We build sorting systems for parcel hubs, where about 300 low robots share one raised deck. We need a parcel sorting robot that takes one parcel from a feeder, drives to a chute and delivers it sideways.

1. Volume: 1,000 a year.
2. Parcels: boxes and bags up to 8 kg and 300 × 300 mm. The centre of mass may lie 100 mm off the middle in either direction.
3. Chutes: always on the robot's right. Their near edge is 270 mm from the line the robot drives along, with a lip 75 mm high. Nothing may drop short of it. Unload within 1 s of arrival, and be ready to drive 1.5 s later.
4. Deck: codes lie on the floor in a 500 mm square grid. The robot must find its place by them and turn on the spot within one square. Deck joints have steps of up to 1.5 mm.
5. Height: 220 mm at most, to park under our feeders.
6. Speed: 3 m/s with a full load.
7. Work: 8 hours on a charge, and 1.5 hours to recharge.
8. Dock: our docks have sprung pins in two rows, 58 and 95 mm above the deck, with two pins per row, 67 mm apart. They give 15 A. Away from the dock, nothing that can be touched there may be live.
9. Stop: a button on top. From 3 m/s, fully loaded, it must halt within 2.5 m, even if the power or the electronics fail.
10. People walk the deck. No closing part may press on a hand with more than 100 N.
11. With a flat battery, staff must be able to free a jammed parcel by hand with a simple tool.
12. Nudges between robots at 0.2 m/s must do no damage.
13. Mass: 23 kg at most, without a parcel.
14. Worn wheels are changed on site without opening the body.
15. Indoors, dry, with much cardboard dust.

---

## What the square and the chute fix

Positions are from the floor under the wheel axis: x forward, y left, z up. One grid square allows a turning radius of 250 mm. The chute starts 270 mm out, so the parcel has to be carried past the robot's own outline and still clear a 75 mm lip. With an estimated 19 kg for the robot, the loaded mass is 27 kg.

## Carrying the parcel past the lip

| Option | Where the parcel leaves | Verdict |
|---|---|---|
| Lid hinged at the right edge | y -189 | 81 mm short of the chute |
| Cross belt on top | inside the side wall at y -195 | at least 75 mm short |
| Lid on a four-bar linkage | y -332, 89 mm high | chosen |

Two driven arms, 154.9 mm long, and two guide links, 116.9 mm long, carry the lid up, out and round by 45°. At 45° anything with friction below 1.0 slides. The lid's rounded rear corner, the worst place, still reaches about 279 mm.

With 8 kg at the low edge and its centre 100 mm above the lid, the common centre of mass lies 8 × 403/27 = 119 mm to the right. Lid and rails, about 1 kg at y -200, add 7 mm. The wheels stand at 150 mm, which is just enough for a parcel in the middle: the left wheel then carries nothing, and the castors' springs lift it by about 2 mm. If it also lies 100 mm forward, the centre of mass moves 8 × 100/27 = 30 mm that way, where the line from wheel to castor, whose own wheel trails to 159 mm, leaves only 150 × (1 - 30/159) = 122 mm, less than the 127 mm needed. A parcel that stayed there would tip the robot, so 2 kg of ballast must go in 120 mm to the left: (8 × 403 + 200 - 2 × 120)/29 = 110 mm, where 150 × (1 - 28/159) = 124 mm is then left. A parcel 100 mm back is worse: the rear castor's spring bears 10 N more than the front one's, so the empty robot's centre of mass lies 10 × 172/186 = 9 mm behind the wheels. With the ballast beside the wheels, the common one then lies (8 × 100 + 19 × 9)/29 = 33 mm back, which leaves 119 mm if the rear castor has swung inward. Both cases still need a test.

## Torque to lift the lid

The lifting load is worst as the lid leaves its pads. There, a parcel lying 100 mm to the left rises 154 mm per radian of the arms: 8 × 9.81 × 0.154 = 12.1 N m. Lid, rails and arms add about 1.6 N m, which makes 13.7 N m.

A 60 mm gearmotor gives 7.6 N m, so direct drive fails. A 20:40 tooth belt gives 7.6 × 2 × 0.95 = 14.4 N m and places the motor where there is room for it. At the 17.5 N m peak the belt pulls 17.5/0.0318 = 550 N, against a working pull of 700 N. The motor's brake holds 0.3 × 50 × 2 = 30 N m at the shaft. If it falls in on a moving lid, the belt can see 30/0.0318 = 943 N, so a wider one is needed, or its maker's word on rare peaks. With the lid fully out, a parcel at the low edge sinks 303 mm per radian and drives the arms on with 78.5 × 0.303 = 24 N m, beyond the motor's peak. A buffer then stops the front guide link.

A parcel 100 mm to the right and 100 mm forward loads the front guide link most in lifting: 78.5 × 182/37 × 1.38 = 533 N, and about 550 N with the lid. The buffer, 32 mm from its pivot, can press on it with (17.5 + 24)/1.33/0.032 = 975 N, for which link, rod and buffer have to be checked.

## Turning within 500 mm

With the driven wheels 100 mm behind the middle, a body this long would sweep a radius of about 339 mm. They therefore sit near mid-length, and the front is a shallow arc. The bumper's farthest point is 248 mm from the turning centre.

The motors' inner ends are 54 mm apart. The camera looks down between them, so it reads the code at the turning centre. A window keeps dust off it.

A 125 mm wheel turns at 458 rpm for 3 m/s, or 2,750 rpm at the motor through 6:1, against 3,000 available. Each wheel gets 0.32 × 6 × 0.95 = 1.8 N m. Both push with 58 N, which accelerates 27 kg at 2.1 m/s², or 29 kg with the ballast at 2.0 m/s².

Rigid castors would lift a driven wheel at a deck joint, so both castors are sprung at 10 N/mm. They carry about 60 N of the empty robot's 186 N, and the wheels keep two thirds. Braking at rated torque, with the common centre of mass about 145 mm up, moves 58 × 0.145/0.344 = 24 N to the leading castor. That uses 2.4 mm of its 4 mm upward travel. A parcel 100 mm forward adds 78.5 × 0.1/0.344 = 23 N, and the castor then meets its rubber buffer.

## Stopping without a controller

Software braking alone fails the brief. When its relay drops, a resting contact lays a 0.47 ohm resistor across the drive rail, and the wheel motors brake into it. The moving robot holds ½ × 27 × 3² = 122 J, 131 J with the ballast, and the resistor takes a 500 J pulse. The stop button's two contacts each open one of two relays in series.

The lid's brake falls in as well. A hex key pushed through a 5 mm hole in the front of the bumper releases it, and the lid can then be raised against the gearmotor's drag.

## Energy and dock

At an estimated average of 45 W, 8 hours takes 360 Wh. The lithium iron phosphate pack holds 25.6 × 20 = 512 Wh and fills in 20/15 = 1.3 h. Two strips behind flared slots meet the dock's pins. An ideal diode keeps them dead elsewhere.

## Pieces and how they are made

| Pieces | Material | Process, and what it asks |
|---|---|---|
| Shell, lid, wheel covers, camera hood | ABS | moulded: even walls, draft |
| Contact block | PA6-GF30 V0 | moulded |
| Bumper | foam | foamed in a shut mould |
| Pan | aluminium 5052, 3 mm | laser blank, one press stroke, wells pierced after |
| Front and rear plates | steel DC01, 2 mm | laser, brake |
| Bulkhead | aluminium 5052, 2 mm | laser, brake |
| Belt guard and its end | steel DC01, 1 mm | laser, brake |
| Lid rails | steel DC01, 2 mm | laser, channel die |
| Castor bridges, nut plate | steel S235, 3 mm | laser, brake |
| Drive brackets | aluminium 6061 | extruded angle, milled |
| Arms, guide links | aluminium 6061 | milled from flat bar |
| Lift shaft, link axle | steel C45 | turned; shaft journals ground |
| Bearing housings, castor guides | free-cutting steel | turned, tapped |
| Hub rings with tyres | aluminium 6061, TPU | turned; tyre moulded on |

At 1,000 a year, moulds suit the large skins. Bent sheet suits the frame, because one blank carries many holes.

Motors, gearboxes, pulleys, belt, bearings, castors, battery, camera, switches and an ultrasonic sensor are bought. The gearboxes' bearings are sealed against dust, and the shaft's 6002 bearings are to be ordered with seals.

## Cables, assembly and service

The power board sits on the bulkhead behind the battery, and three like motor drivers sit on the front plate. Feeds run along both sides and over the wheel covers between two fins. No cable enters the lid. The buttons' cables have slack, so the shell can be lifted off and set down beside the robot.

The pan takes camera, wheel units and castors first. The lift is built on the bench between its two plates and screwed down whole. Battery, bulkhead, bumper, shell and lid follow.

For a worn tyre, six screws come out through the wheel's well. The wheel slides 15.5 mm off its gearbox and drops through the 128 × 50 mm opening. Castors come out only with the shell off. Their wheels need bolted axles that a spanner can reach through the pan's wells, so that a worn wheel drops out alone.

## Check against the brief

| Need | Verdict |
|---|---|
| 1,000 a year | processes chosen for it; not costed |
| 8 kg, 100 mm off centre | lifting not shown: 13.7 of 14.4 N m, partly estimated; friction and acceleration have to be worked out, and little is left for them below the 17.5 N m peak. Standing upright with the lid out: missed if the parcel also lies 100 mm forward or back; with the ballast, to be tested |
| 300 × 300 mm parcel | met: lid 389 × 377 mm, 337 mm of its length flat along the middle |
| Chute at 270 mm, lip 75 mm | height met: 89 mm; reach to be tested: 279 mm at the worst corner, so the robot must stand within 9 mm of its line |
| 1 s out, 1.5 s back | to be tested: 95° takes 0.53 s and 1.06 s, plus ramps and, on the way out, the parcel's slide, which has to be worked out |
| Find its place by the floor codes | to be tested at 3 m/s |
| Turn within 500 mm | to be tested: 496 mm fits only if centred within 2 mm |
| 1.5 mm joints | to be tested: with rated braking and a centred parcel, 3.9 of 4 mm is used; an off-centre parcel or a harder stop reaches the rubber buffer, so the castors need more travel or the wheels' grip must be proved there |
| Height 220 mm | met: 194 mm over the stop button |
| 3 m/s loaded | met: 2,750 of 3,000 rpm |
| 8 h work, 1.5 h charge | met by estimate: 360 of 512 Wh, 1.3 h |
| Dock | met for place and current: strips at 58 and 95 mm span both pins of a row, with a 16 A plug for 15 A, and the diode keeps them dead elsewhere; open: the buyer has to say whether the pins stand out by more than 12 mm, at which they would only just touch the strips |
| Halt within 2.5 m | to be tested: estimate 2 m, 2.1 m with the ballast |
| 100 N on a hand | missed: tipping toward the chute's lip has no such limit; shutting is to be tested: estimate under 80 N |
| Lid freed by hand | to be tested: the key frees the brake, but the hand must still turn the gearmotor through the lid |
| Nudge at 0.2 m/s | to be tested: ½ × 27 × 0.2² = 0.54 J, 0.58 J with the ballast, into 14 mm of foam in front, 6 mm elsewhere, where only 1 mm stands proud of the shell, whose share of the blow has to be worked out |
| 23 kg | to be weighed: estimate 19 kg, 21 kg with the ballast |
| Wheel change | met for the driven wheels; missed for the castors |
| Dust | to be tested |

The weak spots are these:

- As the lid tips out, its edge sinks 239 mm per radian, so motor and parcel can press a hand on the chute's lip with (17.5 + 24)/0.239 = 174 N. The driver must slow the end of that stroke and pull back when the encoder lags; how slow has to be worked out within the 1 s.
- The hand force depends on a torque limit in the driver's firmware. A second limit, outside that firmware, must also cut the motor and drop its brake, as the parcel alone can press with 24/0.239 = 100 N; how it senses the force has to be worked out. Links and rails stay at least 25 mm from the right ends of the deck's slots and from the shell's right edge, so those gaps don't trap a finger.
- The arm slots in the deck have no seals, so dust gets in when the lid is out; they need brush strips.
- Two neighbours that turn at once pass with 4 mm between them, so the fleet control should avoid it; the buyer has yet to be asked whether it can.
- A heavy parcel that hangs on the lid's low edge, far forward or back, may tip the robot.
- Battery, belt and castor changes are workshop jobs.

The model that follows has none of these changes yet, nor the ballast or the castors' bolted axles, and they all hold up the release, as do the open questions of the belt's width and the castors' travel. A place for the ballast has still to be found, and the force on a hand has to be measured once the lid's drive is changed.

design.py (build123d, millimetres) builds the pieces and their assembly, and ends with product, the parts list, where each made piece names the folder of its shop programs. Its other words: bodies: what moves as one, the first standing still; joins: how the copies of a body hold; joints: a tree, each at 0 in the pose drawn; stops: copies that meet at the end of a range; loops: pins that close a linkage; couples: gears, screws, belts and cables; rolls: how it runs on the floor; springs: their two ends; cables: drawn only; order: each copy with the way it comes from, and how far; show: about six seconds of the product at work; along: threaded on before the wire is fixed; carries: the load of its use; yearly: how many are made in a year; spec: the ratings, loads, sizes and flows of such a product; drives: what moves each axis; tools: tool points with their payload; unit: two parts of one bought reducer or screw. Part 1 of 4:

FILE: design.py
"""Parcel sorting robot: two driven wheels, two sprung castors, and a flush lid that a four-bar linkage tips out over the right side."""

import functools
import math

from build123d import *


# x points to the front, y to the left; the origin lies on the floor under the middle of the wheel axis.
SIDES = (1, -1)
UP = (Align.CENTER, Align.CENTER, Align.MIN)
DOWN = (Align.CENTER, Align.CENTER, Align.MAX)
PX, NX, PY, NY, PZ, NZ = (1, 0, 0), (-1, 0, 0), (0, 1, 0), (0, -1, 0), (0, 0, 1), (0, 0, -1)
CLEARANCE = {3: 3.4, 4: 4.5, 5: 5.5, 6: 6.6}  # ISO 273 holes by screw size
CLINCH_HOLE = {3: 4.2, 4: 5.4, 5: 6.4}
PITCH = {3: 0.5, 4: 0.7, 5: 0.8, 6: 1}
TAPPING, TAPPING_PILOT = 2.9, 2.3

# Body: straight sides, four corners, a front that is an arc about the turning centre, and a flatter rear
HALF_W, CORNER_R, CORNER_X, REAR_R = 195, 148, 78, 520
CORNER_Y = HALF_W - CORNER_R
WALL, LEAN, DRAFT, EDGE_R = 3, 2.5, 1.5, 7
SKIRT_Z, DECK_Z, LID_Z, HEIGHT = 30, 172, 181, 190
CROWN_REAR = [(-240, 178), (-203, 188), (-160, 185), (-80, 182)]  # the top along x, before the lid's dish is sunk into it
CROWN_FRONT = [(80, 182), (150, 185), (200, 188), (250, 179)]
LID_FRONT, LID_REAR, LID_GAP, LID_EDGE_Z = 186, -203, 1.5, 173
DECK_BLEND = 10  # the deck sweeps up into both end caps, and the lid's ends follow it
DECK_ROOT_R = WALL / 2  # inside, where the deck meets walls and caps
DECK_END_T = 2.3  # the deck thins as it sweeps up, so that less plastic gathers in the caps' tips
DISH_L, DISH_W, DISH_R, DISH_X, DISH_SLOPE, DISH_FILLET = 348, 400, 110, -8, 30, 20
RIB_STEP, RIB_T, RIB_Z = 30, 1.4, 173.5  # the lid's ribs cross every RIB_STEP along x and y
ARM_X = 57
SLOT_W, SLOT_Y, COLLAR_T, COLLAR_H = 35, (-181, 111), 1.8, 5
WELL_D, WELL_Z, WELL_HOLE, WASHER = 14, 163, 5.5, (9, 4.3, 0.8)  # the wide holes let the shell be set true to the lid
WELL_SIDE_Y, WELL_X, WELL_YS = 133, 94, (-10, -140)
WELLS = [(k * ARM_X, WELL_SIDE_Y) for k in SIDES] + [(k * WELL_X, y) for k in SIDES for y in WELL_YS]
DECK_RIB_YS, DECK_RIB_X = (-90, 90), (80, 183)
SPRUE_D, VENT_D = 6, 8  # the hole in the deck where the sprue is drilled away
BUTTON_X, BUTTON_Y, BUTTON_Z, BUTTON_SEAT = 207, 24, 183.5, 27  # the stop button's head stands 5.6 over the cap and trips 3.6 over it, under a flat palm
BUTTON_HOLE, BUTTON_NOTCH = 22.3, (24.1, 3.2)  # IEC 60947-5-1, with its key notch
BUTTON_SEATS = [(BUTTON_X, k * BUTTON_Y, BUTTON_Z) for k in SIDES]  # main switch, stop
OVAL_W, OVAL_H, OVAL_Z = 45, 24, 113
PORT_W, PORT_H, PORT_PITCH, PORT_ZS = 47, 9, 67, (58, 95)
PORT_FLARE = 15  # the slots widen outward, to lead the dock's pins in
PLATE_W, PLATE_H, PLATE_T, PLATE_R, PLATE_Z = 135, 80, 0.5, 5, 101
PAD_D, PADS = 12, [(i * 5 * RIB_STEP, j * 3 * RIB_STEP) for i in SIDES for j in SIDES]
BUMPER_Z, BUMPER_PROUD, BUMPER_NOSE, BUMPER_IN, BUMPER_R = 9, 1, 8, 11, 4

# Pan
PAN_Z, PAN_T, PAN_INSET, PAN_R, PAN_RIM_Z = 12, 3, 5, 6, 35
FLOOR_Z = PAN_Z + PAN_T
WHEEL_WELL, WHEEL_WELL_Y = (128, 50, 3), 156  # with its six screws out, a wheel slides 15.5 off its gearbox and drops through the well
CASTOR_WELL_D, CAMERA_WELL_D, ACCESS_D = 78, 70, 10
RESISTOR_AT, RESISTOR, RESISTOR_FOOT, RESISTOR_SCREWS = (-180, 93), (14, 28, 15), (28, 2.5), [(k * 9.9, k * 9.15) for k in SIDES]  # 25 W housing

# Wheel units, along their axis from the bracket's outer face
WHEEL_D, WHEEL_W, TRACK, WHEEL_RATIO, TYRE_R = 125, 30, 300, 6, 3
AXLE_Z = WHEEL_D / 2
WHEEL_IN, HUB_ENDS = 20, (10, 35)
BRACKET_Y = TRACK / 2 - WHEEL_W / 2 - WHEEL_IN
BRACKET_L, BRACKET_H, BRACKET_T, BRACKET_FOOT, BRACKET_FOOT_T, BRACKET_R = 72, 84, 10, 42, 12, 3
BRACKET_SCREWS = [(k * 26, y) for k in SIDES for y in (-19, -34)]
BRACKET_DOWELS, DOWEL_D, DOWEL_SEAT, DOWEL_L = [(k * 12, -27) for k in SIDES], 5, 4.98, 12
DOWEL_HOLE, DOWEL_SLOT_L = 5.02, 6.5  # in the pan: a hole places each bracket by its front dowel, and a slot squares it by the rear one
MOTOR_FRAME, MOTOR_PILOT, MOTOR_PCD, MOTOR_FLANGE, MOTOR_L, MOTOR_SHAFT = 60, 50, 70, 7, 78, 14  # 60 mm servo flange
MOTOR_OUTLET, MOTOR_SHAFT_END, MOTOR_KEY = (40, -77), 15, (14, 5, 2)  # key: length, width, height over the shaft
CARRIER_D, CARRIER_T, JOURNAL_D, JOURNAL_END, SUN_D = 80, 9, 56, 32, 24
HUB_D, HUB_FLANGE_D, HUB_FLANGE_T, HUB_PCD, HUB_SCREWS = 76, 98, 5, 88, 6
RING_D, RING_RECESS_D, RING_WEB = 113, 99, 7
RING_SEAT = HUB_FLANGE_T + RING_WEB  # where the screws' heads bear
RING_GROOVE_ZS, RING_GROOVE_W, RING_GROOVE_D = (5, 21), 4, 110  # they key the tyre to the rim
BREAK = 0.5  # lead-in chamfers

# Wheel covers, from the middle of their foot
COVER_Y, COVER_W, COVER_R, COVER_T, COVER_DRAFT, COVER_NOTCH_R = 157.5, 54, 67, 1.8, 0.6, 42
COVER_NOTCH_LEAN = 5  # the mould's halves shut on each other along the notch's legs
COVER_EAR, COVER_SCREWS = (12, 2.5), [(k * 74, 5) for k in SIDES]
COVER_RELIEF = (4, 2)  # the outer foot clears the pan's corner
COVER_FIN, COVER_FIN_YS = (24, 1.4, 12), (9, 21)  # the harness lies between two fins on the crown

# Lift linkage in (y, z), with the lid shut
SHAFT, GUIDE_PIVOT = (-70, 104), (-102, 130)
ARM_PIN, GUIDE_PIN = (82, 134), (12, 156)  # links and rails stay 25 from the slots' right ends and the shell's right edge: a finger's gap, ISO 13854
LIFT_SWING = 95  # tips the lid by 45 degrees; there the front guide link meets its buffer
ARM_L, GUIDE_L = math.dist(SHAFT, ARM_PIN), math.dist(GUIDE_PIVOT, GUIDE_PIN)
ARM_ANGLE = math.degrees(math.atan2(ARM_PIN[1] - SHAFT[1], ARM_PIN[0] - SHAFT[0]))
GUIDE_ANGLE = math.degrees(math.atan2(GUIDE_PIN[1] - GUIDE_PIVOT[1], GUIDE_PIN[0] - GUIDE_PIVOT[0]))
GUIDE_SWING = 117.7
LINK_W, HUB_R, EYE_R, PIVOT_EYE_R, ARM_WAIST, GUIDE_WAIST, LINK_FILLET = 18, 16, 9, 10, 24, 12, 8
ARM_WINDOW = (58, 132, 10)  # from, to, width
PIN_D, AXLE_D, PIN_PLAY = 8, 12, 0.03
BUSHES, BUSH_FLANGE_T = {8: (10, 7.5, 15), 12: (14, 9, 20)}, 1  # by bore: outside, length, flange
EYE_D, PIVOT_EYE_D = BUSHES[PIN_D][0], BUSHES[AXLE_D][0]
PIN_HEAD, PIN_GROOVE, PIN_TAIL = (12, 2), (6, 0.75), 1.6  # groove for DIN 6799 6
RAIL_W, RAIL_TOP, RAIL_Y, RAIL_DEEP, RAIL_TAIL, RAIL_TAPER = 25, 170, (-135, 102), 45, 12, (-26, 76)
PIN_GRIP = RAIL_W + 0.6
LID_SCREW_YS, INSERT_D, INSERT_L, BOSS_D = (-119, 96), 5, 6, 10
PEG_YS, PEG_D, PEG_L = (-100, 60), 4, 4  # they set the lid on its rails before the screws go in

# Lift frame, shaft and belt
SHEET_T, SHEET_CORNER = 2, 4
FOLD = 2 * SHEET_T  # every bend has an inside radius of one thickness
WEB_Z = (FLOOR_Z + FOLD, WELL_Z - FOLD)
REAR_PLATE_X, FRONT_PLATE_X = -38, 110  # inner faces
FRONT_PLATE_HALF, FRONT_FOOT_YS, FLANGE_L = 150, (-125, -45, 45, 125), 26
REAR_PLATE_HALF, REAR_PLATE_WING, REAR_ARCH = 114, (148, 122), (52, 35)
REAR_FEET, REAR_FOOT_X, REAR_FOOT_YS = [(-109, -30), (30, 88)], -52, (-97, -42, 42, 76)
TAB_W, TAB_PAST = 30, 11
GROMMET_HOLE, GROMMET_YS, GROMMET_Z = 25, (-36, 0, 36), 55
SHAFT_D, SHAFT_BODY_D, SHAFT_X, LID_MOTOR_SHAFT = 15, 18, (-67, 116), 12
BEARING_D, BEARING_W, BEARING_SEAT, BEARING_RACE = 32, 9, 31.99, 20.4  # 6002, in an M7 seat
HOUSING_D, HOUSING_FLANGE, HOUSING_LIP, HOUSING_PCD = 38, (54, 4), (28, 2), 46
KEYS = {12: (4, 2.5, 1.8), 15: (5, 3, 2.3)}  # DIN 6885 A by shaft: width and height, depth in the shaft, depth in the hub
KEY_W, KEY_DEPTH, KEYWAY_DEPTH = KEYS[SHAFT_D]
ARM_KEY_L, PULLEY_KEY_L, MOTOR_KEY_L = 16, 32, 28
CIRCLIPS = {12: (11.5, 1, 3.3), 15: (14.3, 1, 3.6)}  # DIN 471: groove, thickness, lug
CIRCLIP_RINGS = {12: (1.8, 1.7, 3.4, 3.3), 15: (2.2, 1.7, 3.4, 3.3)}  # back, pliers' hole, lug's width, gap
GROOVE_PLAY, SHEET_PLAY, END_PLAY = 0.1, 0.2, 0.3
SHAFT_CLIP_XS = (-ARM_X + LINK_W / 2, FRONT_PLATE_X - HOUSING_FLANGE[1] - CIRCLIPS[SHAFT_D][1] - END_PLAY)  # the rear arm's stop, the front bearing's
LINK_HALF = LINK_W / 2 + BUSH_FLANGE_T + GROOVE_PLAY
AXLE_BODY_D, AXLE_PILOT_D, AXLE_X, AXLE_WASHER = 16, 10, (-71, FRONT_PLATE_X + SHEET_T - SHEET_PLAY), (12, 6.4, 1.6)
AXLE_CLIP_T = CIRCLIPS[AXLE_D][1]
AXLE_CLIP_XS = (-ARM_X - LINK_HALF - AXLE_CLIP_T, -ARM_X + LINK_HALF, REAR_PLATE_X - SHEET_T - SHEET_PLAY - AXLE_CLIP_T, ARM_X + LINK_HALF)
TIE_D, TIE_L, END_THREAD, TIE_EAR = 12, FRONT_PLATE_X - REAR_PLATE_X, 13, 11  # two rods space the plates; the right one carries the buffer
BUFFER_D, BUFFER_L, BUFFER_REACH = 20, 25, 32
GUIDE_RAISED = GUIDE_ANGLE + GUIDE_SWING
TIES = [tuple(Vector(GUIDE_PIVOT) + Vector(BUFFER_REACH, (GUIDE_WAIST + BUFFER_D) / 2).rotate(Axis.Z, GUIDE_RAISED))[:2], (127, 138)]
BELT_PITCH, BELT_TEETH, BELT_W, BELT_BACK, BELT_LAND, BELT_TOOTH = 5, 80, 25, 1.17, 0.57, 2  # 5 mm GT profile
BIG_TEETH, SMALL_TEETH, BIG_HUB_D, SMALL_HUB_D, BELT_CENTRES = 40, 20, 32, 28, 124
PULLEY_FACE, PULLEY_FLANGE_T, PULLEY_RIM, BIG_HUB_L, SMALL_HUB_L = 27, 1.5, 3, 9, 7
PULLEY_W = PULLEY_FACE + PULLEY_FLANGE_T
LID_MOTOR_COLLAR = (15, 0.5)
BIG_PULLEY_X, SMALL_PULLEY_X = ARM_X + LINK_W / 2, FRONT_PLATE_X + SHEET_T - LID_MOTOR_COLLAR[1]  # where their hubs stop: on the arm, on the collar
SHAFT_KEYS = [(-ARM_X, ARM_KEY_L), (ARM_X, ARM_KEY_L), (BIG_PULLEY_X + (BIG_HUB_L + PULLEY_W) / 2, PULLEY_KEY_L)]
BELT_ANGLE = 7.5
LID_MOTOR = (SHAFT[0] + BELT_CENTRES * math.cos(math.radians(BELT_ANGLE)), SHAFT[1] + BELT_CENTRES * math.sin(math.radians(BELT_ANGLE)))
GEARHEAD_L, LID_MOTOR_CASE, LID_BRAKE, LID_MOTOR_SLIDE, LID_MOTOR_PASS = 42, (57, 36), (46, 25), 5, 40
RELEASE_W, RELEASE_T, RELEASE_CHEEK, RELEASE_PIN, RELEASE_GAP, RELEASE_SWING = 14, 2, 10, 5, 0.6, 5  # the brake's hand release: a yoke on two pins, with a lever
RELEASE_BACK = GEARHEAD_L + LID_MOTOR_CASE[1] + LID_BRAKE[1] - 7  # its pins, from the gearhead's face
RELEASE_Z, RELEASE_HOLE, RELEASE_TIP = 24.5, 5, 6  # a hex key pushed through band and rim meets the lever
NUT_PLATE, NUT_PLATE_T, LUG_W, LUG_Y = 64, 3, 36, 110  # the motor's screws clamp it behind the front plate, and the jack screw draws it by its lug
JACK_X, JACK_TAB_W, JACK_PAST = 123, 56, 8
GUARD_T, GUARD_Y, GUARD_Z, GUARD_DEEP, GUARD_SLOT, GUARD_NOTCH = 1, (-112, 78), (65, 146), 29, 34, 16
GUARD_END_Y, GUARD_END_SCREWS, GUARD_END_NOTCH = (-135, -115), [(-126, 100), (-126, 124)], 17
GUARD_POSTS, POST_L, POST_FLATS, POST_THREAD = [(-25, 95), (50, 80)], 36, 7, 10
GUARD_X = FRONT_PLATE_X - POST_L  # inner face
SWITCH_D, SWITCH_L, SWITCH_GAP, SHUT_RADIUS, RAISED_RADIUS = 8, 30, 1.5, 48, 26
SHUT_LAG = 14  # the shut switch looks at the arm's lower edge, which leaves it within 3 degrees; the raised one sees the link from 82 degrees on
SWITCHES = [(y + r * math.cos(math.radians(a)), z + r * math.sin(math.radians(a)))
            for (y, z), r, a in ((SHAFT, SHUT_RADIUS, ARM_ANGLE - SHUT_LAG), (GUIDE_PIVOT, RAISED_RADIUS, GUIDE_RAISED))]

# Battery and bulkhead
BATTERY_X, BATTERY_SIZE, PACK_VOLTS = -102, (54, 310, 140), 25.6
BATTERY_SCREWS = [(i * 17, j * 120) for i in SIDES for j in SIDES]
BATTERY_LEAD = (124, 128)
BULKHEAD_X = BATTERY_X - BATTERY_SIZE[0] / 2
BULKHEAD_HALF, BULKHEAD_TOP_L, BULKHEAD_FEET, BULKHEAD_FOOT_X, BULKHEAD_FOOT_YS, BULKHEAD_ARCH = 152, 48, (84, 140), -143, (94, 130), (64, 56)
BULKHEAD_FOOT_L = 24
BATTERY_PAD, BATTERY_PAD_X = (20, 260, 8), -114

# Castors
CASTOR_X, CASTOR_D, CASTOR_W, CASTOR_TRAIL, CASTOR_TOP, CASTOR_HEAD, CASTOR_AXLE, CASTOR_FORK = 172, 50, 20, 13, 64, 36, 6, 23
STEM_D, STEM_L, CASTOR_DOWN, CASTOR_UP, CASTOR_BUFFER = 12, 44, 2, 4, (20, 11.5, 2)
BRIDGE_T, BRIDGE_L, BRIDGE_HALF, BRIDGE_TOP, BRIDGE_FOOT, BRIDGE_TAB = 3, 44, 45, 88, 28, (40, 124)
BRIDGE_FOLD = 2 * BRIDGE_T
BRIDGE_SCREWS = [(i * 12, j * 59) for i in SIDES for j in SIDES]
TAB_X, TAB_SCREW_Y = BRIDGE_L / 2 + BRIDGE_FOLD, 12
GUIDE_D, GUIDE_BORE, GUIDE_FLANGE, GUIDE_PCD, GUIDE_TOP = 20, BUSHES[STEM_D][0], (44, 5), 35, 102
GUIDE_ENDS = (CASTOR_TOP + CASTOR_BUFFER[2] + CASTOR_UP + BUSH_FLANGE_T - BRIDGE_TOP, GUIDE_TOP - BUSH_FLANGE_T - BRIDGE_TOP)
SPRING_D, SPRING_WIRE, SPRING_COILS = 26, 2.5, 3  # 10 N/mm: a loaded start or stop at the rated torque stays clear of the buffers
FRONT_SPRING_FREE, REAR_SPRING_FREE = 23.5, 24.5  # 26 N and 36 N level the empty robot, and its wheels keep two thirds of the weight
SPRING_L = BRIDGE_TOP - BRIDGE_T - CASTOR_TOP

# Charging contacts and ultrasonic sensor
BLOCK_W, BLOCK_Z, BLOCK_T, BLOCK_RIM, BLOCK_BOSS, BLOCK_SEAT, BLOCK_R = 116, (46, 122), 2.5, 8, 9, 12, 6
BLOCK_ARCH = (44, 52, 3)  # width, top, radius: the castor's wheel rises into it
LEAF_T, LEAF_W, LEAF_HALF, LEAF_ROOT, LEAF_RISE, LEAF_ANGLE, LEAF_R = 0.8, 12, 55, 12, 5, 30, 2
LEAF_REST_X, LEAF_PRELOAD = 42, 3  # each wing is bent so many degrees toward its rest
LEAF_LIP, LEAF_PLAY = 2, 0.2  # a lip on each side of each rest keeps the strip from turning
TERMINAL_T, TERMINAL_RING, TERMINAL_NECK, TERMINAL_BARREL, TERMINAL_SLEEVE, TERMINAL_ANGLE = 0.8, (8.5, 4.3), 7.8, (4, 4.8), (4.9, 10.5), 65
SONAR = (43, 22, 30)

# Floor camera, from the pan's floor
HOOD_T, HOOD_SEAT_R, HOOD_DRUM_R, HOOD_SHELF, HOOD_CONE, HOOD_TOP, LENS_HOLE = 2.5, 39.5, 35.5, 12.5, (23, 16), 73, 15
HOOD_ROOT_R = HOOD_T / 2
HOOD_EARS, HOOD_EAR_D, HOOD_EAR_H = [(i * 25, j * 36) for i in SIDES for j in SIDES], 7.5, 11
WINDOW_D, WINDOW_T, GASKET_T, GASKET_SET = 78, 2, 3, 2
LIGHT_D, LIGHT_BORE, LIGHT_TOP, LIGHT_SCREW_X, LIGHT_BOSS, LIGHT_LEAD = 69, 47, 10, 30.5, (6.5, 8.5), (25, 14.5)
CAMERA, LENS, CAMERA_SCREW_X = (32, 32, 26), (14, 16), 11.5

# Boards: outline, screw holes, and each socket's kind and place
BOARD_T, BOARD_R, BOARD_HOLE, STANDOFF_L = 1.6, 3, 3.2, 8
DRIVER_BOARD, DRIVER_HOLES = (84, 64), [(i * 37.5, j * 27.5) for i in SIDES for j in SIDES]
DRIVER_SOCKETS = {"feed": ("Feed plug", -24, 25), "motor": ("Motor plug", 14, 24), "encoder": ("Wide plug", -19, -27), "bus in": ("Signal plug", 3, -27), "bus out": ("Signal plug", 19, -27),
                  "brake": ("Brake plug", 35, -17)}
POWER_BOARD, POWER_HOLES = (200, 62), [(u, j * 26) for u in (-95, 0, 95) for j in SIDES]
POWER_SOCKETS = {"battery": ("Battery plug", 86, 3), "right": ("Feed plug", 80, -19), "lid": ("Feed plug", 66, -19), "left": ("Feed plug", -80, -19), "charge": ("Charge plug", -64, -22),
                 "stop resistor": ("Braking plug", -48, -22), "dump resistor": ("Dump plug", 48, -22),
                 "link": ("Link plug", -72, 25), "pack": ("Pack plug", -86, 3), "main": ("Main plug", 62, 25), "stop": ("Stop plug", 80, 25)}
CONTROL_BOARD, CONTROL_HOLES = (104, 54), [(i * 47.5, j * 22.5) for i in SIDES for j in SIDES]
CONTROL_SOCKETS = {"sonar": ("Sonar plug", -35, -21), "right bus": ("Signal plug", -20, -21), "left bus": ("Signal plug", -5, -21), "light": ("Light plug", 10, -21), "link": ("Link plug", 30, -21),
                   "camera": ("Camera plug", -42, -6), "shut": ("Shut plug", -42, 6), "raised": ("Raised plug", -34, 21)}
# Only sockets with the same nets share a kind of plug: the drivers' feeds, the bus, and the like sockets of the three drivers.
JST_SERIES = {"XH": (2.5, 4.9, 5.8, 10, 3), "PH": (2, 3.9, 4.5, 8, 2)}  # pitch, length beyond the pins, width, height, amperes
JST_PLUGS = {"Brake plug": ("XH", 2), "Main plug": ("XH", 3), "Signal plug": ("XH", 4), "Stop plug": ("XH", 5), "Pack plug": ("XH", 6), "Wide plug": ("XH", 8), "Link plug": ("XH", 9),
             "Light plug": ("PH", 2), "Shut plug": ("PH", 3), "Sonar plug": ("PH", 4), "Raised plug": ("PH", 5), "Camera plug": ("PH", 6)}  # series, poles
PLUGS = {"Battery plug": (15.5, 8, 24), "Feed plug": (10.2, 5.2, 20), "Braking plug": (10.2, 5.2, 20), "Motor plug": (17, 8.6, 22), "Dump plug": (12, 8.6, 22), "Charge plug": (15.2, 8.6, 22),
         **{kind: (JST_SERIES[series][0] * (poles - 1) + JST_SERIES[series][1], *JST_SERIES[series][2:4]) for kind, (series, poles) in JST_PLUGS.items()}}
HEAVY_PINS = {"Battery plug": (4.5, 7.2), "Feed plug": (1.8, 5), "Braking plug": (1.8, 5)}  # hole, pitch
DRIVER_AT, LID_DRIVER_AT, POWER_Z, CONTROL_AT = (105, 54), (-15, 115), 125, (60, 128)
CLIP_XS, CLIP_Y, CLIP, LINK_CLIP = (-92, 92), COVER_Y + sum(COVER_FIN_YS) / 2, (12, 14, 30), (140, 149)


def on(origin, z_dir=PZ, x_dir=None):
    """A place whose z points along z_dir."""
    return Location(Plane(origin, x_dir or (PY if abs(Vector(z_dir).X) > 0.9 else PX), z_dir))


def across(x, point, angle=0):
    """A place on an axis along x through point (y, z), turned about it."""
    return on((x, *point), PX) * Rot(0, 0, angle)


def slope(degrees):
    return math.tan(math.radians(degrees))


def square(pcd):
    """Four places on a circle."""
    return [(i * pcd / math.sqrt(8), j * pcd / math.sqrt(8)) for i in SIDES for j in SIDES]


def key_top(d):
    """How far from the axis of a shaft its key ends."""
    return d / 2 - KEYS[d][1] + KEYS[d][0]


def plan_points(places, points):
    return [tuple((place * Pos(point)).position)[:2] for place in places for point in points]


DRIVER_PLACES = [on((FRONT_PLATE_X + STANDOFF_L, k * DRIVER_AT[0], DRIVER_AT[1]), PX) for k in SIDES] + [on((FRONT_PLATE_X + STANDOFF_L, *LID_DRIVER_AT), PX, PZ)]
POWER_PLACE = on((BULKHEAD_X - STANDOFF_L, 0, POWER_Z), NX, NY)
CONTROL_PLACE = on((REAR_PLATE_X - SHEET_T + STANDOFF_L, *CONTROL_AT), PX)
DRIVER_POSTS = [place * Pos(hole) for place in DRIVER_PLACES for hole in DRIVER_HOLES]
POWER_POSTS = [POWER_PLACE * Pos(hole) for hole in POWER_HOLES]
CONTROL_POSTS = [CONTROL_PLACE * Pos(hole) for hole in CONTROL_HOLES]
WHEEL_PLACES = [on((0, k * BRACKET_Y, AXLE_Z), (0, k, 0)) for k in SIDES]
BRACKET_PLACES = [on((0, k * BRACKET_Y, FLOOR_Z), PZ, (k, 0, 0)) for k in SIDES]
BRIDGE_PLACES = [on((k * CASTOR_X, 0, FLOOR_Z), PZ, (k, 0, 0)) for k in SIDES]
COVER_PLACES = [on((0, k * COVER_Y, FLOOR_Z), PZ, (k, 0, 0)) for k in SIDES]
RESISTOR_PLACES = [on((RESISTOR_AT[0], k * RESISTOR_AT[1], FLOOR_Z), PZ, (k, 0, 0)) for k in SIDES]  # stop, dump
JACK_PLACE = on((JACK_X, FRONT_PLATE_HALF + FOLD, LID_MOTOR[1]), PY)
RELEASE_PIVOT = (FRONT_PLATE_X + SHEET_T + RELEASE_BACK, *LID_MOTOR)
RELEASE_WAY = on((*RELEASE_PIVOT[:2], RELEASE_Z), PX)
WHEEL_WELLS = [(0, k * WHEEL_WELL_Y) for k in SIDES]
HOUSING_SCREWS = [(HOUSING_PCD / 2 * math.sin(math.radians(a)), HOUSING_PCD / 2 * math.cos(math.radians(a))) for a in (0, 120, 240)]
MOTOR_SCREWS, GUIDE_SCREWS = square(MOTOR_PCD), square(GUIDE_PCD)
HUB_HOLES = [(HUB_PCD / 2 * math.cos(math.tau * k / HUB_SCREWS), HUB_PCD / 2 * math.sin(math.tau * k / HUB_SCREWS)) for k in range(HUB_SCREWS)]
LID_SCREWS = [(k * ARM_X, y) for k in SIDES for y in LID_SCREW_YS]
BRIDGE_FEET = [(k * CASTOR_X + x, y) for k in SIDES for x, y in BRIDGE_SCREWS]
FEET = [(WELL_X, y) for y in FRONT_FOOT_YS] + [(REAR_FOOT_X, y) for y in REAR_FOOT_YS] + [(BULKHEAD_FOOT_X, k * y) for k in SIDES for y in BULKHEAD_FOOT_YS] + BRIDGE_FEET
PACK_FEET = [(BATTERY_X + x, y) for x, y in BATTERY_SCREWS]
BRACKET_FEET = [(x, k * (BRACKET_Y + y)) for k in SIDES for x, y in BRACKET_SCREWS]
PAN_DOWELS = [(x, k * (BRACKET_Y + y)) for k in SIDES for x, y in BRACKET_DOWELS]
DOWEL_HOLES, DOWEL_SLOTS = PAN_DOWELS[::2], PAN_DOWELS[1::2]
COVER_FEET, RESISTOR_FEET = plan_points(COVER_PLACES, COVER_SCREWS), plan_points(RESISTOR_PLACES, RESISTOR_SCREWS)


# ---------------------------------------------------------------- skin


def plan(inset, z=0, nose=0):
    """The body's outline at height z, drawn in by inset; nose carries the front further out."""
    reach, r = math.hypot(CORNER_X, CORNER_Y), CORNER_R - inset
    front = Vector(CORNER_X, CORNER_Y) * (1 + r / reach) + Vector(nose, 0)
    turn = math.asin(CORNER_Y / (REAR_R - CORNER_R))
    rear = Vector(-CORNER_X - r * math.cos(turn), CORNER_Y + r * math.sin(turn))
    with BuildSketch(Plane.XY.offset(z)) as outline:
        with BuildLine():
            RadiusArc((front.X, -front.Y), (front.X, front.Y), -(reach + r))
            RadiusArc((rear.X, rear.Y), (rear.X, -rear.Y), -(REAR_R - inset))
            for k in SIDES:
                y = k * (HALF_W - inset)
                RadiusArc((front.X, k * front.Y), (CORNER_X + nose, y), -k * r)
                Line((CORNER_X + nose, y), (-CORNER_X, y))
                RadiusArc((-CORNER_X, y), (rear.X, k * rear.Y), -k * r)
        make_face()
    return outline.sketch


@functools.cache
def skin(inset, past=0):
    """Shell and lid as one solid, inset under their outer face; past carries it on below the skirt."""
    foot = plan(inset - past * slope(LEAN), SKIRT_Z - past)
    rear, front = ([(x, z - inset) for x, z in crown] for crown in (CROWN_REAR, CROWN_FRONT))
    with BuildPart() as body:
        extrude(foot, HEIGHT, dir=PZ, taper=LEAN)
        with BuildSketch(Plane.XZ):
            with BuildLine():
                Spline(rear, tangents=[(2, 1), (1, 0)])
                Line(rear[-1], front[0])
                Spline(front, tangents=[(1, 0), (2.5, -1)])
                Polyline(front[-1], (front[-1][0], 0), (rear[0][0], 0), rear[0])
            make_face()
        extrude(amount=2 * HALF_W, both=True, mode=Mode.INTERSECT)
        tops = [edge for face in body.faces() if face.normal_at().Z > 0.7 for edge in face.edges()]
        fillet([edge for edge in tops if sum(edge.is_same(other) for other in tops) == 1], EDGE_R - inset)
    return body.part


@functools.cache
def dish(grow):
    """The hollow of the lid's face, which leaves both its ends turned up."""
    wider = grow * slope(DISH_SLOPE / 2)
    with BuildPart() as hollow:
        with BuildSketch(Plane.XY.offset(LID_Z - grow)), Locations((DISH_X, 0)):
            RectangleRounded(DISH_L + 2 * wider, DISH_W + 2 * wider, DISH_R + wider)
        extrude(amount=2 * (HEIGHT - LID_Z), taper=DISH_SLOPE - 90)
        fillet(hollow.faces().sort_by(Axis.Z)[0].edges(), DISH_FILLET + grow)
    return hollow.part


def lid_span(grow, z, draft, blend=0):
    """All above z between the lid's two ends, grown along x, with its lower corners rounded by blend."""
    high = 2 * (HEIGHT - DECK_Z)
    lean = high * slope(draft)
    with BuildPart() as span:
        with BuildSketch(Plane.XZ) as side:
            Polygon((LID_REAR - grow, z), (LID_FRONT + grow, z), (LID_FRONT + grow - lean, z + high), (LID_REAR - grow + lean, z + high), align=None)
            if blend:
                fillet(side.vertices().group_by(Axis.Y)[0], blend)
        extrude(amount=2 * HALF_W, both=True)
    return span.part


@functools.cache
def shell_body(inset):
    """The skin less the lid's place: inset 0 is the shell's outside."""
    whole, notch = skin(inset), lid_span(LID_GAP + inset, DECK_Z - inset, -DRAFT, DECK_BLEND + inset)
    with BuildPart() as body:
        add(whole)
        add(notch, mode=Mode.SUBTRACT)
    return body.part


@functools.cache
def shell_room():
    """The shell's inside, with all its corners rounded."""
    inset = WALL + DECK_ROOT_R
    whole, notch = skin(inset, WALL), lid_span(LID_GAP + DECK_END_T + DECK_ROOT_R, DECK_Z - inset, -DRAFT, DECK_BLEND + inset)
    with BuildPart() as room:
        add(whole)
        add(notch, mode=Mode.SUBTRACT)
        offset(amount=DECK_ROOT_R)
        split(bisect_by=Plane.XY.offset(SKIRT_Z))
    return room.part


@functools.cache
def shell_ribs():
    """What stands inside the shell: collars round the slots, screw wells, ribs and the buttons' pads."""
    within, under = shell_body(WALL / 2), DECK_Z - WALL
    with BuildPart() as ribs:
        with BuildSketch(Plane.XY.offset(under - COLLAR_H)), Locations(*[(k * ARM_X, sum(SLOT_Y) / 2) for k in SIDES]):
            RectangleRounded(SLOT_W + 2 * COLLAR_T, SLOT_Y[1] - SLOT_Y[0] + 2 * COLLAR_T, WALL + COLLAR_T)
        with BuildSketch(Plane.XY.offset(under - COLLAR_H)), Locations(*[(k * sum(DECK_RIB_X) / 2, y) for k in SIDES for y in DECK_RIB_YS]):
            Rectangle(DECK_RIB_X[1] - DECK_RIB_X[0], RIB_T)
        with BuildSketch(Plane.XY.offset(WELL_Z)), Locations(*WELLS):
            Circle(WELL_D / 2 + WALL - 1)
        extrude(amount=EDGE_R, taper=-DRAFT)
        with Locations(*[(x, y, z - WALL - 1) for x, y, z in BUTTON_SEATS]):
            Cone(BUTTON_SEAT / 2 + 2, BUTTON_SEAT / 2 + 2.5, 3 * WALL, align=UP)
        add(within, mode=Mode.INTERSECT)
    return ribs.part


@functools.cache
def shell_openings():
    """What is sunk into the shell from above: arm slots, screw wells and button seats."""
    with BuildPart() as openings:
        with BuildSketch(Plane.XY.offset(DECK_Z - WALL - COLLAR_H)), Locations(*[(k * ARM_X, sum(SLOT_Y) / 2) for k in SIDES]):
            RectangleRounded(SLOT_W, SLOT_Y[1] - SLOT_Y[0], WALL)
        with BuildSketch(Plane.XY.offset(WELL_Z + WALL)), Locations(*WELLS):
            Circle(WELL_D / 2)
        with BuildSketch(*[Plane(seat) for seat in BUTTON_SEATS]):
            Circle(BUTTON_SEAT / 2)
        extrude(amount=3 * WALL, taper=-DRAFT)
        with Locations(*[(x, y, WELL_Z) for x, y in WELLS]):
            Cone(WELL_HOLE / 2, WELL_HOLE / 2 + 0.1, WALL, align=UP)
        with BuildSketch(*[Plane((x, y, z - WALL - 1)) for x, y, z in BUTTON_SEATS]):
            Circle(BUTTON_HOLE / 2)
            Rectangle(BUTTON_NOTCH[1], BUTTON_NOTCH[0] - BUTTON_HOLE / 2, align=(Align.CENTER, Align.MAX))
        extrude(amount=WALL + 1, taper=-1)
    return openings.part


def port_plane(y, z):
    """The inside of the rear wall, at the middle of a charging slot."""
    r = REAR_R - WALL - (z - SKIRT_Z) * slope(LEAN)
    centre, turn = math.sqrt((REAR_R - CORNER_R) ** 2 - CORNER_Y**2) - CORNER_X, math.asin(y / r)
    return Plane((centre - r * math.cos(turn), y, z), (-math.sin(turn), -math.cos(turn), 0), (-math.cos(turn), math.sin(turn), 0))


@functools.cache
def shell_window(end):
    """The sensor's oval through the front (end 1), or the four charging slots through the rear (end -1)."""
    with BuildPart() as window:
        if end > 0:
            with BuildSketch(Plane.YZ.offset(CORNER_X + CORNER_R - 4 * WALL)), Locations((0, OVAL_Z)):
                SlotOverall(OVAL_W, OVAL_H)
            extrude(amount=25 * WALL, taper=-1)
        else:
            with BuildSketch(*[port_plane(k * PORT_PITCH / 2, z).offset(-1) for k in SIDES for z in PORT_ZS]):
                SlotOverall(PORT_W - 2 * slope(PORT_FLARE), PORT_H - 2 * slope(PORT_FLARE))
            extrude(amount=13 * WALL, taper=-PORT_FLARE)
    return window.part


def make_shell():
    outside, room, ribs = shell_body(0), shell_room(), shell_ribs()
    cuts = [shell_openings(), shell_window(1), shell_window(-1)]
    with BuildPart() as shell:
        add(outside)
        add(room, mode=Mode.SUBTRACT)
        add(ribs)
        add(cuts, mode=Mode.SUBTRACT)
        with Locations((0, 0, DECK_Z)):
            Hole(VENT_D / 2, 2 * WALL)
    return shell.part


@functools.cache
def lid_body(inset):
    """The lid's part of the skin: inset 0 is its outside, inset WALL its room."""
    whole, hollow, span = skin(inset), dish(inset), lid_span(-inset, LID_EDGE_Z, DRAFT, 0 if inset else DECK_BLEND - LID_GAP)
    with BuildPart() as body:
        add(whole)
        add(span, mode=Mode.INTERSECT)
        add(hollow, mode=Mode.SUBTRACT)
    return body.part


@functools.cache
def lid_room():
    """The lid's room less the diagonal grid of ribs."""
    whole, high, count = lid_body(WALL), HEIGHT - RIB_Z, 2 * (HALF_W // RIB_STEP) + 1
    with BuildPart() as room:
        add(whole)
        for k in SIDES:
            with BuildSketch(Plane((0, 0, RIB_Z), (1, -k, 0), (-k, -1, 0))), GridLocations(RIB_STEP * math.sqrt(2), 0, count, 1):
                Trapezoid(RIB_T + 2 * high * slope(1), high, 89, rotation=180, align=(Align.CENTER, Align.MAX))
            extrude(amount=1.5 * HALF_W, both=True, mode=Mode.SUBTRACT, clean=False)
    return room.part


def lid_spines():
    """Two spines that bear on the rails, with a boss and a peg at each end."""
    high = LID_Z - RAIL_TOP - WALL / 2
    with BuildPart() as spines:
        with BuildSketch(Plane.XY.offset(RAIL_TOP)):
            with Locations(*[(k * ARM_X, sum(LID_SCREW_YS) / 2) for k in SIDES]):
                Rectangle(RIB_T, LID_SCREW_YS[1] - LID_SCREW_YS[0])
        extrude(amount=high - BREAK, taper=-1)
        with Locations(*[(x, y, RAIL_TOP) for x, y in LID_SCREWS]):
            Cone(BOSS_D / 2, BOSS_D / 2 + 0.2, high, align=UP)
        with Locations(*[(k * ARM_X, y, RAIL_TOP - SHEET_T) for k in SIDES for y in PEG_YS]):
            Cone(PEG_D / 2, PEG_D / 2 + 0.15, high + SHEET_T, align=UP)
            Cone(PEG_D / 4, PEG_D / 2, PEG_L - SHEET_T, align=DOWN)
    return spines.part


def lid_insert_holes():
    with BuildPart() as holes:
        with Locations(*[(x, y, RAIL_TOP) for x, y in LID_SCREWS]):
            Cylinder(INSERT_D / 2, LID_Z - RAIL_TOP - WALL - BREAK, align=UP)
    return holes.part


def make_lid():
    outside, room, spines, holes = lid_body(0), lid_room(), lid_spines(), lid_insert_holes()
    with BuildPart() as lid:
        add(outside)
        add(room, mode=Mode.SUBTRACT, clean=False)
        add(spines, clean=False)
        add(holes, mode=Mode.SUBTRACT)
    return lid.part


def make_number_plate():
    with BuildPart() as plate:
        with BuildSketch():
            RectangleRounded(PLATE_W, PLATE_H, PLATE_R)
        extrude(amount=PLATE_T)
    return plate.part


@functools.cache
def pan_body(inset, top=PAN_RIM_Z):
    """The pan as a solid: inset 0 is its outside, inset PAN_T its room."""
    floor = plan(PAN_INSET + inset, PAN_Z + inset)
    with BuildPart() as body:
        extrude(floor, top - PAN_Z - inset, dir=PZ)
        fillet(body.faces().sort_by(Axis.Z)[0].edges(), PAN_R + PAN_T - inset)
    return body.part


def bumper_body():
    top = plan(-BUMPER_PROUD, SKIRT_Z, BUMPER_NOSE)
    with BuildPart() as body:
        extrude(top, SKIRT_Z - BUMPER_Z, dir=NZ, taper=DRAFT)
        fillet(body.faces().sort_by(Axis.Z)[0].edges(), BUMPER_R)
    return body.part


def bumper_room():
    pan, mouth = pan_body(0), plan(BUMPER_IN, BUMPER_Z)
    with BuildPart() as room:
        add(pan)
        extrude(mouth, PAN_R, dir=PZ, taper=-DRAFT)
    return room.part


def release_way():
    """The hole through rim and band that leads to the brake's lever."""
    with BuildPart() as way:
        with Locations(RELEASE_WAY):
            Cylinder(RELEASE_HOLE / 2, CORNER_X, align=UP)
    return way.part


def make_bumper():
    outside, cuts = bumper_body(), [bumper_room(), release_way()]
    with BuildPart() as bumper:
        add(outside)
        add(cuts, mode=Mode.SUBTRACT)
    return bumper.part


# ---------------------------------------------------------------- pan and wheel units

PAN_HOLES = [(CLEARANCE[5], FEET + PACK_FEET), (CLEARANCE[6], BRACKET_FEET), (CLEARANCE[3], HOOD_EARS), (ACCESS_D, LID_SCREWS),
             (CLINCH_HOLE[4], COVER_FEET), (CLINCH_HOLE[3], RESISTOR_FEET), (CASTOR_WELL_D, [(k * CASTOR_X, 0) for k in SIDES]), (CAMERA_WELL_D, [(0, 0)])]


def make_pan():
    outside, cuts = pan_body(0), [pan_body(PAN_T), release_way()]
    with BuildPart() as pan:
        add(outside)
        add(cuts, mode=Mode.SUBTRACT)
        with BuildSketch(Plane.XY.offset(PAN_Z)):
            for d, places in PAN_HOLES + [(DOWEL_HOLE, DOWEL_HOLES)]:
                with Locations(*places):
                    Circle(d / 2)
            with Locations(*DOWEL_SLOTS):
                SlotOverall(DOWEL_SLOT_L, DOWEL_HOLE)
            with Locations(*WHEEL_WELLS):
                RectangleRounded(*WHEEL_WELL)
        extrude(amount=PAN_T, mode=Mode.SUBTRACT)
    return pan.part


def make_drive_bracket():
    """An extruded angle; the origin is at the foot of its outer face."""
    axis = Plane((0, 0, AXLE_Z - FLOOR_Z), PX, PY)
    with BuildPart() as bracket:
        with BuildSketch(Plane.YZ) as section:
            Rectangle(BRACKET_T, BRACKET_H, align=(Align.MAX, Align.MIN))
            Rectangle(BRACKET_FOOT, BRACKET_FOOT_T, align=(Align.MAX, Align.MIN))
            fillet(section.vertices().sort_by_distance((-BRACKET_T, BRACKET_FOOT_T, 0))[0], BRACKET_R)
        extrude(amount=BRACKET_L / 2, both=True)
        with Locations(axis):
            CounterSinkHole(MOTOR_PILOT / 2, MOTOR_PILOT / 2 + BREAK, counter_sink_angle=90)  # H7, for motor and gearbox
            with Locations(*MOTOR_SCREWS):
                Hole(CLEARANCE[5] / 2)
        with Locations(*BRACKET_SCREWS):
            Cylinder(6 / 2, BRACKET_FOOT_T, align=UP, mode=Mode.SUBTRACT)
        with Locations(*BRACKET_DOWELS):
            Cylinder(DOWEL_SEAT / 2, BRACKET_FOOT_T, align=UP, mode=Mode.SUBTRACT)
    return bracket.part


def make_wheel_motor():
    with BuildPart() as motor:
        with BuildSketch(Plane.XY.offset(-BRACKET_T)):
            RectangleRounded(MOTOR_FRAME, MOTOR_FRAME, 4)
        extrude(amount=-MOTOR_L)
        with BuildSketch(Plane.XY.offset(-BRACKET_T - MOTOR_FLANGE)), Locations(*[(1.12 * x, 1.12 * y) for x, y in MOTOR_SCREWS]):
            RectangleRounded(16, 16, 5)  # the corners are cut back for the screws
        extrude(amount=-MOTOR_L, mode=Mode.SUBTRACT)
        with BuildSketch(Plane.XY.offset(-BRACKET_T - MOTOR_L + 22)):  # seam of the encoder's cover
            Rectangle(2 * MOTOR_FRAME, 2 * MOTOR_FRAME)
            Rectangle(MOTOR_FRAME - 2, MOTOR_FRAME - 2, mode=Mode.SUBTRACT)
        extrude(amount=1, mode=Mode.SUBTRACT)
        with Locations((MOTOR_OUTLET[0], 0, MOTOR_OUTLET[1])):
            Box(12, 24, 16, align=(Align.MAX, Align.CENTER, Align.CENTER))
        with Locations((0, 0, -BRACKET_T)):
            Cylinder(MOTOR_PILOT / 2 - 0.01, 3, align=UP)
            with Locations(*MOTOR_SCREWS):
                Hole(CLEARANCE[5] / 2)
        Cylinder(MOTOR_SHAFT / 2 + 0.03, MOTOR_L, align=DOWN, mode=Mode.SUBTRACT)
    return motor.part


def make_wheel_motor_shaft():
    with BuildPart() as shaft:
        with Locations((0, 0, MOTOR_SHAFT_END)):
            Cylinder(MOTOR_SHAFT / 2, MOTOR_L + MOTOR_SHAFT_END - 0.1, align=DOWN)
        chamfer(shaft.edges().sort_by(Axis.Z)[-1], BREAK)
        with BuildSketch(Plane((0, 0, MOTOR_KEY[0] / 2), PZ, PX)):
            SlotOverall(*MOTOR_KEY[:2])  # its key, DIN 6885 A 5 x 5
        extrude(amount=MOTOR_SHAFT / 2 + MOTOR_KEY[2])
    return shaft.part


def make_gearbox_carrier():
    with BuildPart() as carrier:
        Cylinder(MOTOR_PILOT / 2 - 0.01, 4, align=DOWN)
        chamfer(carrier.edges().sort_by(Axis.Z)[0], BREAK)
        Cylinder(CARRIER_D / 2, CARRIER_T, align=UP)
        Cylinder(JOURNAL_D / 2, JOURNAL_END, align=UP)
        with Locations((0, 0, JOURNAL_END)):
            CounterBoreHole(MOTOR_SHAFT / 2 + MOTOR_KEY[2] + BREAK, SUN_D / 2 + 0.03, JOURNAL_END + 0.1)
        with Locations(*MOTOR_SCREWS):
            Hole(5 / 2)
    return carrier.part


def make_gearbox_sun():
    with BuildPart() as sun:
        Cylinder(SUN_D / 2, JOURNAL_END, align=UP)
        with BuildSketch():
            Circle(MOTOR_SHAFT / 2)
            Rectangle(MOTOR_SHAFT / 2 + MOTOR_KEY[2] + 0.3, MOTOR_KEY[1], align=(Align.MIN, Align.CENTER))
        extrude(amount=MOTOR_SHAFT_END + 2, mode=Mode.SUBTRACT)
    return sun.part


def make_gearbox_housing():
    with BuildPart() as housing:
        with Locations((0, 0, HUB_ENDS[0])):
            Cylinder(HUB_D / 2 - 0.01, HUB_ENDS[1] - HUB_ENDS[0], align=UP)
        chamfer(housing.edges().sort_by(Axis.Z)[-1], 1)
        with Locations((0, 0, WHEEL_IN)):
            Cylinder(HUB_FLANGE_D / 2, HUB_FLANGE_T, align=UP)
        Cylinder(JOURNAL_D / 2 + 0.03, JOURNAL_END + 0.1, align=UP, mode=Mode.SUBTRACT)
        with Locations(*HUB_HOLES):
            Hole(4 / 2)
    return housing.part


def rim():
    """The hub ring's blank, with the grooves into which the tyre is moulded."""
    with BuildPart() as blank:
        with BuildSketch(Plane.XZ):
            Rectangle(RING_D / 2, WHEEL_W, align=Align.MIN)
            with Locations(*[(RING_GROOVE_D / 2, z) for z in RING_GROOVE_ZS]):
                Rectangle(RING_D - RING_GROOVE_D, RING_GROOVE_W, align=Align.MIN, mode=Mode.SUBTRACT)
        revolve(axis=Axis.Z)
    return blank.part


def make_hub_ring():
    blank = rim()
    with BuildPart() as ring:
        add(blank)
        Cylinder(RING_RECESS_D / 2, HUB_FLANGE_T, align=UP, mode=Mode.SUBTRACT)
        with Locations((0, 0, RING_SEAT)):
            Cylinder(RING_RECESS_D / 2, WHEEL_W, align=UP, mode=Mode.SUBTRACT)
        Hole(HUB_D / 2)  # H7
        chamfer(ring.edges().filter_by(GeomType.CIRCLE).filter_by(lambda edge: edge.radius < HUB_D / 2 + 1), BREAK)
        with Locations(*HUB_HOLES):
            Hole(CLEARANCE[4] / 2)
    return ring.part


def make_tyre():
    hub = rim()
    with BuildPart() as tyre:
        Cylinder(WHEEL_D / 2, WHEEL_W, align=UP)
        fillet(tyre.edges().filter_by(GeomType.CIRCLE), TYRE_R)
        add(hub, mode=Mode.SUBTRACT)
    return tyre.part


def arch(r, draft=COVER_DRAFT):
    """A round top about the wheel's axis, on legs with draft."""
    high, lean = AXLE_Z - FLOOR_Z, math.radians(draft)
    top, toe = (r * math.cos(lean), high + r * math.sin(lean)), r / math.cos(lean) + high * slope(draft)
    with BuildSketch(Plane.XZ) as side:
        with BuildLine():
            ThreePointArc(top, (0, high + r), (-top[0], top[1]))
            Polyline((-top[0], top[1]), (-toe, 0), (toe, 0), top)
        make_face()
    return side.sketch


@functools.cache
def cover_body(inset):
    """The wheel cover as a solid: inset 0 is its outside, inset COVER_T its room."""
    side = arch(COVER_R - inset)
    with BuildPart() as body:
        extrude(side, COVER_W, both=True)
        with BuildSketch(Plane.YZ):
            Trapezoid(COVER_W - 2 * inset, WHEEL_D, 90 - COVER_DRAFT, align=(Align.CENTER, Align.MIN))
        extrude(amount=WHEEL_D, both=True, mode=Mode.INTERSECT)
        fillet([edge for edge in body.edges() if edge.center().Z > 1 and edge.length > COVER_W], COVER_T + BREAK - inset)
    return body.part

def make_wheel_cover():
    """A hood over tyre and well, notched on its inner side for the gearbox, and wide enough for the wheel to come off inside it."""
    outside, room, notch, (ear_w, ear_t) = cover_body(0), cover_body(COVER_T), arch(COVER_NOTCH_R, COVER_NOTCH_LEAN), COVER_EAR
    with BuildPart() as cover:
        add(outside)
        with BuildSketch():
            with Locations((0, COVER_SCREWS[0][1])):
                SlotCenterToCenter(math.dist(*COVER_SCREWS), ear_w)
            with Locations(*COVER_SCREWS):
                Circle(CLEARANCE[4] / 2, mode=Mode.SUBTRACT)
        extrude(amount=ear_t)
        with BuildSketch(Plane.XY.offset(AXLE_Z - FLOOR_Z + COVER_R - COVER_T + BREAK)), Locations(*[(0, y) for y in COVER_FIN_YS]):
            Rectangle(*COVER_FIN[:2])
        extrude(amount=COVER_FIN[2], taper=COVER_DRAFT)
        add(room, mode=Mode.SUBTRACT)
        extrude(notch, COVER_W, dir=NY, mode=Mode.SUBTRACT)
        with Locations((0, COVER_W / 2 - COVER_RELIEF[0])):
            Box(3 * COVER_R, COVER_W, COVER_RELIEF[1], align=(Align.CENTER, Align.MIN, Align.MIN), mode=Mode.SUBTRACT)
    return cover.part


# ---------------------------------------------------------------- sheet metal


def flange(root, out, up, width, leg, corner=0, t=SHEET_T):
    """A square bend and its leg. root: the middle of the web's edge, on the face inside the bend; out: the way the web runs; up: the way the leg runs."""
    plane = Plane(root, out, Vector(out).cross(Vector(up)))
    with BuildPart() as bent:
        with BuildSketch(plane):
            with Locations((0, t)):
                Circle(2 * t)
                Circle(t, mode=Mode.SUBTRACT)
                Rectangle(2 * t, 2 * t, align=(Align.MIN, Align.MAX), mode=Mode.INTERSECT)
            with Locations((t, t)):
                Rectangle(t, leg, align=(Align.MIN, Align.MIN))
        extrude(amount=width / 2, both=True)
        if corner:
            fillet(bent.edges().filter_by(Axis(root, out)).group_by(Axis(root, up))[-1], corner)
    return bent.part


def foot(x, way, ys, reach=FLANGE_L):
    """A flange on the pan, bent from the web's face at x toward way."""
    return flange((x, sum(ys) / 2, WEB_Z[0]), NZ, (way, 0, 0), abs(ys[1] - ys[0]), reach - FOLD, SHEET_CORNER)


def shelf(x, way, ys, reach=FLANGE_L):
    """A flange under the deck, bent from the web's face at x toward way."""
    return flange((x, sum(ys) / 2, WEB_Z[1]), PZ, (way, 0, 0), abs(ys[1] - ys[0]), reach - FOLD, SHEET_CORNER)


def lift_holes(axle_d, posts):
    """What both frame plates have, in (y, z): the bearing housing, the link axle, the tie rods, and the boards' standoffs."""
    with BuildSketch() as holes:
        with Locations(SHAFT):
            Circle(HOUSING_D / 2 + 0.1)
            with Locations(*HOUSING_SCREWS):
                Circle(CLEARANCE[4] / 2)
        with Locations(GUIDE_PIVOT):
            Circle(axle_d / 2)
        with Locations(*TIES):
            Circle(CLEARANCE[6] / 2)
        with Locations(*[(post.position.Y, post.position.Z) for post in posts]):
            Circle(CLINCH_HOLE[3] / 2)
    return holes.sketch


def clinch_holes(feet, wells):
    with BuildPart() as holes:
        with Locations(*[(x, y, FLOOR_Z) for x, y in feet]):
            Cylinder(CLINCH_HOLE[5] / 2, SHEET_T, align=UP)
        with Locations(*[(x, y, WELL_Z) for x, y in wells]):
            Cylinder(CLINCH_HOLE[4] / 2, SHEET_T, align=DOWN)
    return holes.part


def make_front_plate():
    span = (-FRONT_PLATE_HALF, FRONT_PLATE_HALF)
    tab = (WELL_SIDE_Y - TAB_W / 2, FRONT_PLATE_HALF)
    flanges = [foot(FRONT_PLATE_X, -1, span), shelf(FRONT_PLATE_X, -1, span), shelf(FRONT_PLATE_X, -1, tab, FRONT_PLATE_X + SHEET_T - ARM_X + TAB_PAST)]
    jack_tab = flange((FRONT_PLATE_X + SHEET_T, FRONT_PLATE_HALF, LID_MOTOR[1]), PY, PX, JACK_TAB_W, JACK_X + JACK_PAST - FRONT_PLATE_X - FOLD, SHEET_CORNER)
    holes, nuts = lift_holes(AXLE_PILOT_D, DRIVER_POSTS), clinch_holes(FEET[:4], [well for well in WELLS if well[0] > 0])
    with BuildPart() as plate:
        with BuildSketch(Plane.YZ.offset(FRONT_PLATE_X)):
            with Locations((0, sum(WEB_Z) / 2)):
                Rectangle(2 * FRONT_PLATE_HALF, WEB_Z[1] - WEB_Z[0])
            add(holes, mode=Mode.SUBTRACT)
            with Locations(LID_MOTOR):  # slots, to tension the belt
                SlotCenterToCenter(LID_MOTOR_SLIDE, LID_MOTOR_PASS, mode=Mode.SUBTRACT)
                with Locations(*MOTOR_SCREWS):
                    SlotCenterToCenter(LID_MOTOR_SLIDE, CLEARANCE[5], mode=Mode.SUBTRACT)
            with Locations((LUG_Y, LID_MOTOR[1])):  # for the nut plate's lug, with its nut
                RectangleRounded(3 * NUT_PLATE_T + LID_MOTOR_SLIDE, LUG_W + 2, 1, mode=Mode.SUBTRACT)
            with Locations(*[(y, GROMMET_Z) for y in GROMMET_YS]):
                Circle(GROMMET_HOLE / 2, mode=Mode.SUBTRACT)
            with Locations(*GUARD_POSTS, *GUARD_END_SCREWS):
                Circle(CLEARANCE[4] / 2, mode=Mode.SUBTRACT)
        extrude(amount=SHEET_T)
        add([*flanges, jack_tab])
        add(nuts, mode=Mode.SUBTRACT)
        with Locations(JACK_PLACE):
            Hole(CLEARANCE[5] / 2, SHEET_T)
    return plate.part


def make_nut_plate():
    """The origin is on the motor's axis, on the face that lies on the front plate; the lug stands out through that plate."""
    t, neck = NUT_PLATE_T, LUG_Y - LID_MOTOR[0] - NUT_PLATE_T
    lug = flange((neck, 0, 0), PX, PZ, LUG_W, JACK_X + JACK_PAST - FRONT_PLATE_X - t, SHEET_CORNER, t)
    with BuildPart() as plate:
        with BuildSketch():
            RectangleRounded(NUT_PLATE, NUT_PLATE, SHEET_CORNER)
            Rectangle(neck, LUG_W, align=(Align.MIN, Align.CENTER))
            Circle(LID_MOTOR_PASS / 2, mode=Mode.SUBTRACT)
            with Locations(*MOTOR_SCREWS):
                Circle(CLINCH_HOLE[5] / 2, mode=Mode.SUBTRACT)
        extrude(amount=-t)
        add(lug)
        with Locations(on((neck + t, 0, JACK_X - FRONT_PLATE_X), NX)):
            Hole(CLINCH_HOLE[5] / 2, t)
    return plate.part


def make_rear_plate():
    face, (wing, wing_z) = REAR_PLATE_X - SHEET_T, REAR_PLATE_WING
    flanges = [foot(face, -1, ys) for ys in REAR_FEET] + [shelf(face, -1, (wing - TAB_W, wing), ARM_X + REAR_PLATE_X + TAB_PAST)]
    holes, nuts = lift_holes(AXLE_D, CONTROL_POSTS), clinch_holes(FEET[4:8], [(-ARM_X, WELL_SIDE_Y)])
    with BuildPart() as plate:
        with BuildSketch(Plane.YZ.offset(face)) as web:
            with Locations((0, WEB_Z[1])):
                Rectangle(2 * REAR_PLATE_HALF, WEB_Z[1] - WEB_Z[0], align=(Align.CENTER, Align.MAX))
            with Locations((wing, WEB_Z[1])):
                Rectangle(wing - TIES[0][0] + TIE_EAR, WEB_Z[1] - wing_z, align=Align.MAX)  # wings over the wheels
            fillet([corner for corner in web.vertices() if corner.Y < WEB_Z[1] - 1 or corner.X < 0], SHEET_CORNER)
            RectangleRounded(REAR_ARCH[0], 2 * REAR_ARCH[1], 2 * SHEET_CORNER, mode=Mode.SUBTRACT)  # over the camera hood
            add(holes, mode=Mode.SUBTRACT)
            with Locations(*SWITCHES):
                Circle(SWITCH_D / 2 + 0.2, mode=Mode.SUBTRACT)
        extrude(amount=SHEET_T)
        add(flanges)
        add(nuts, mode=Mode.SUBTRACT)
    return plate.part
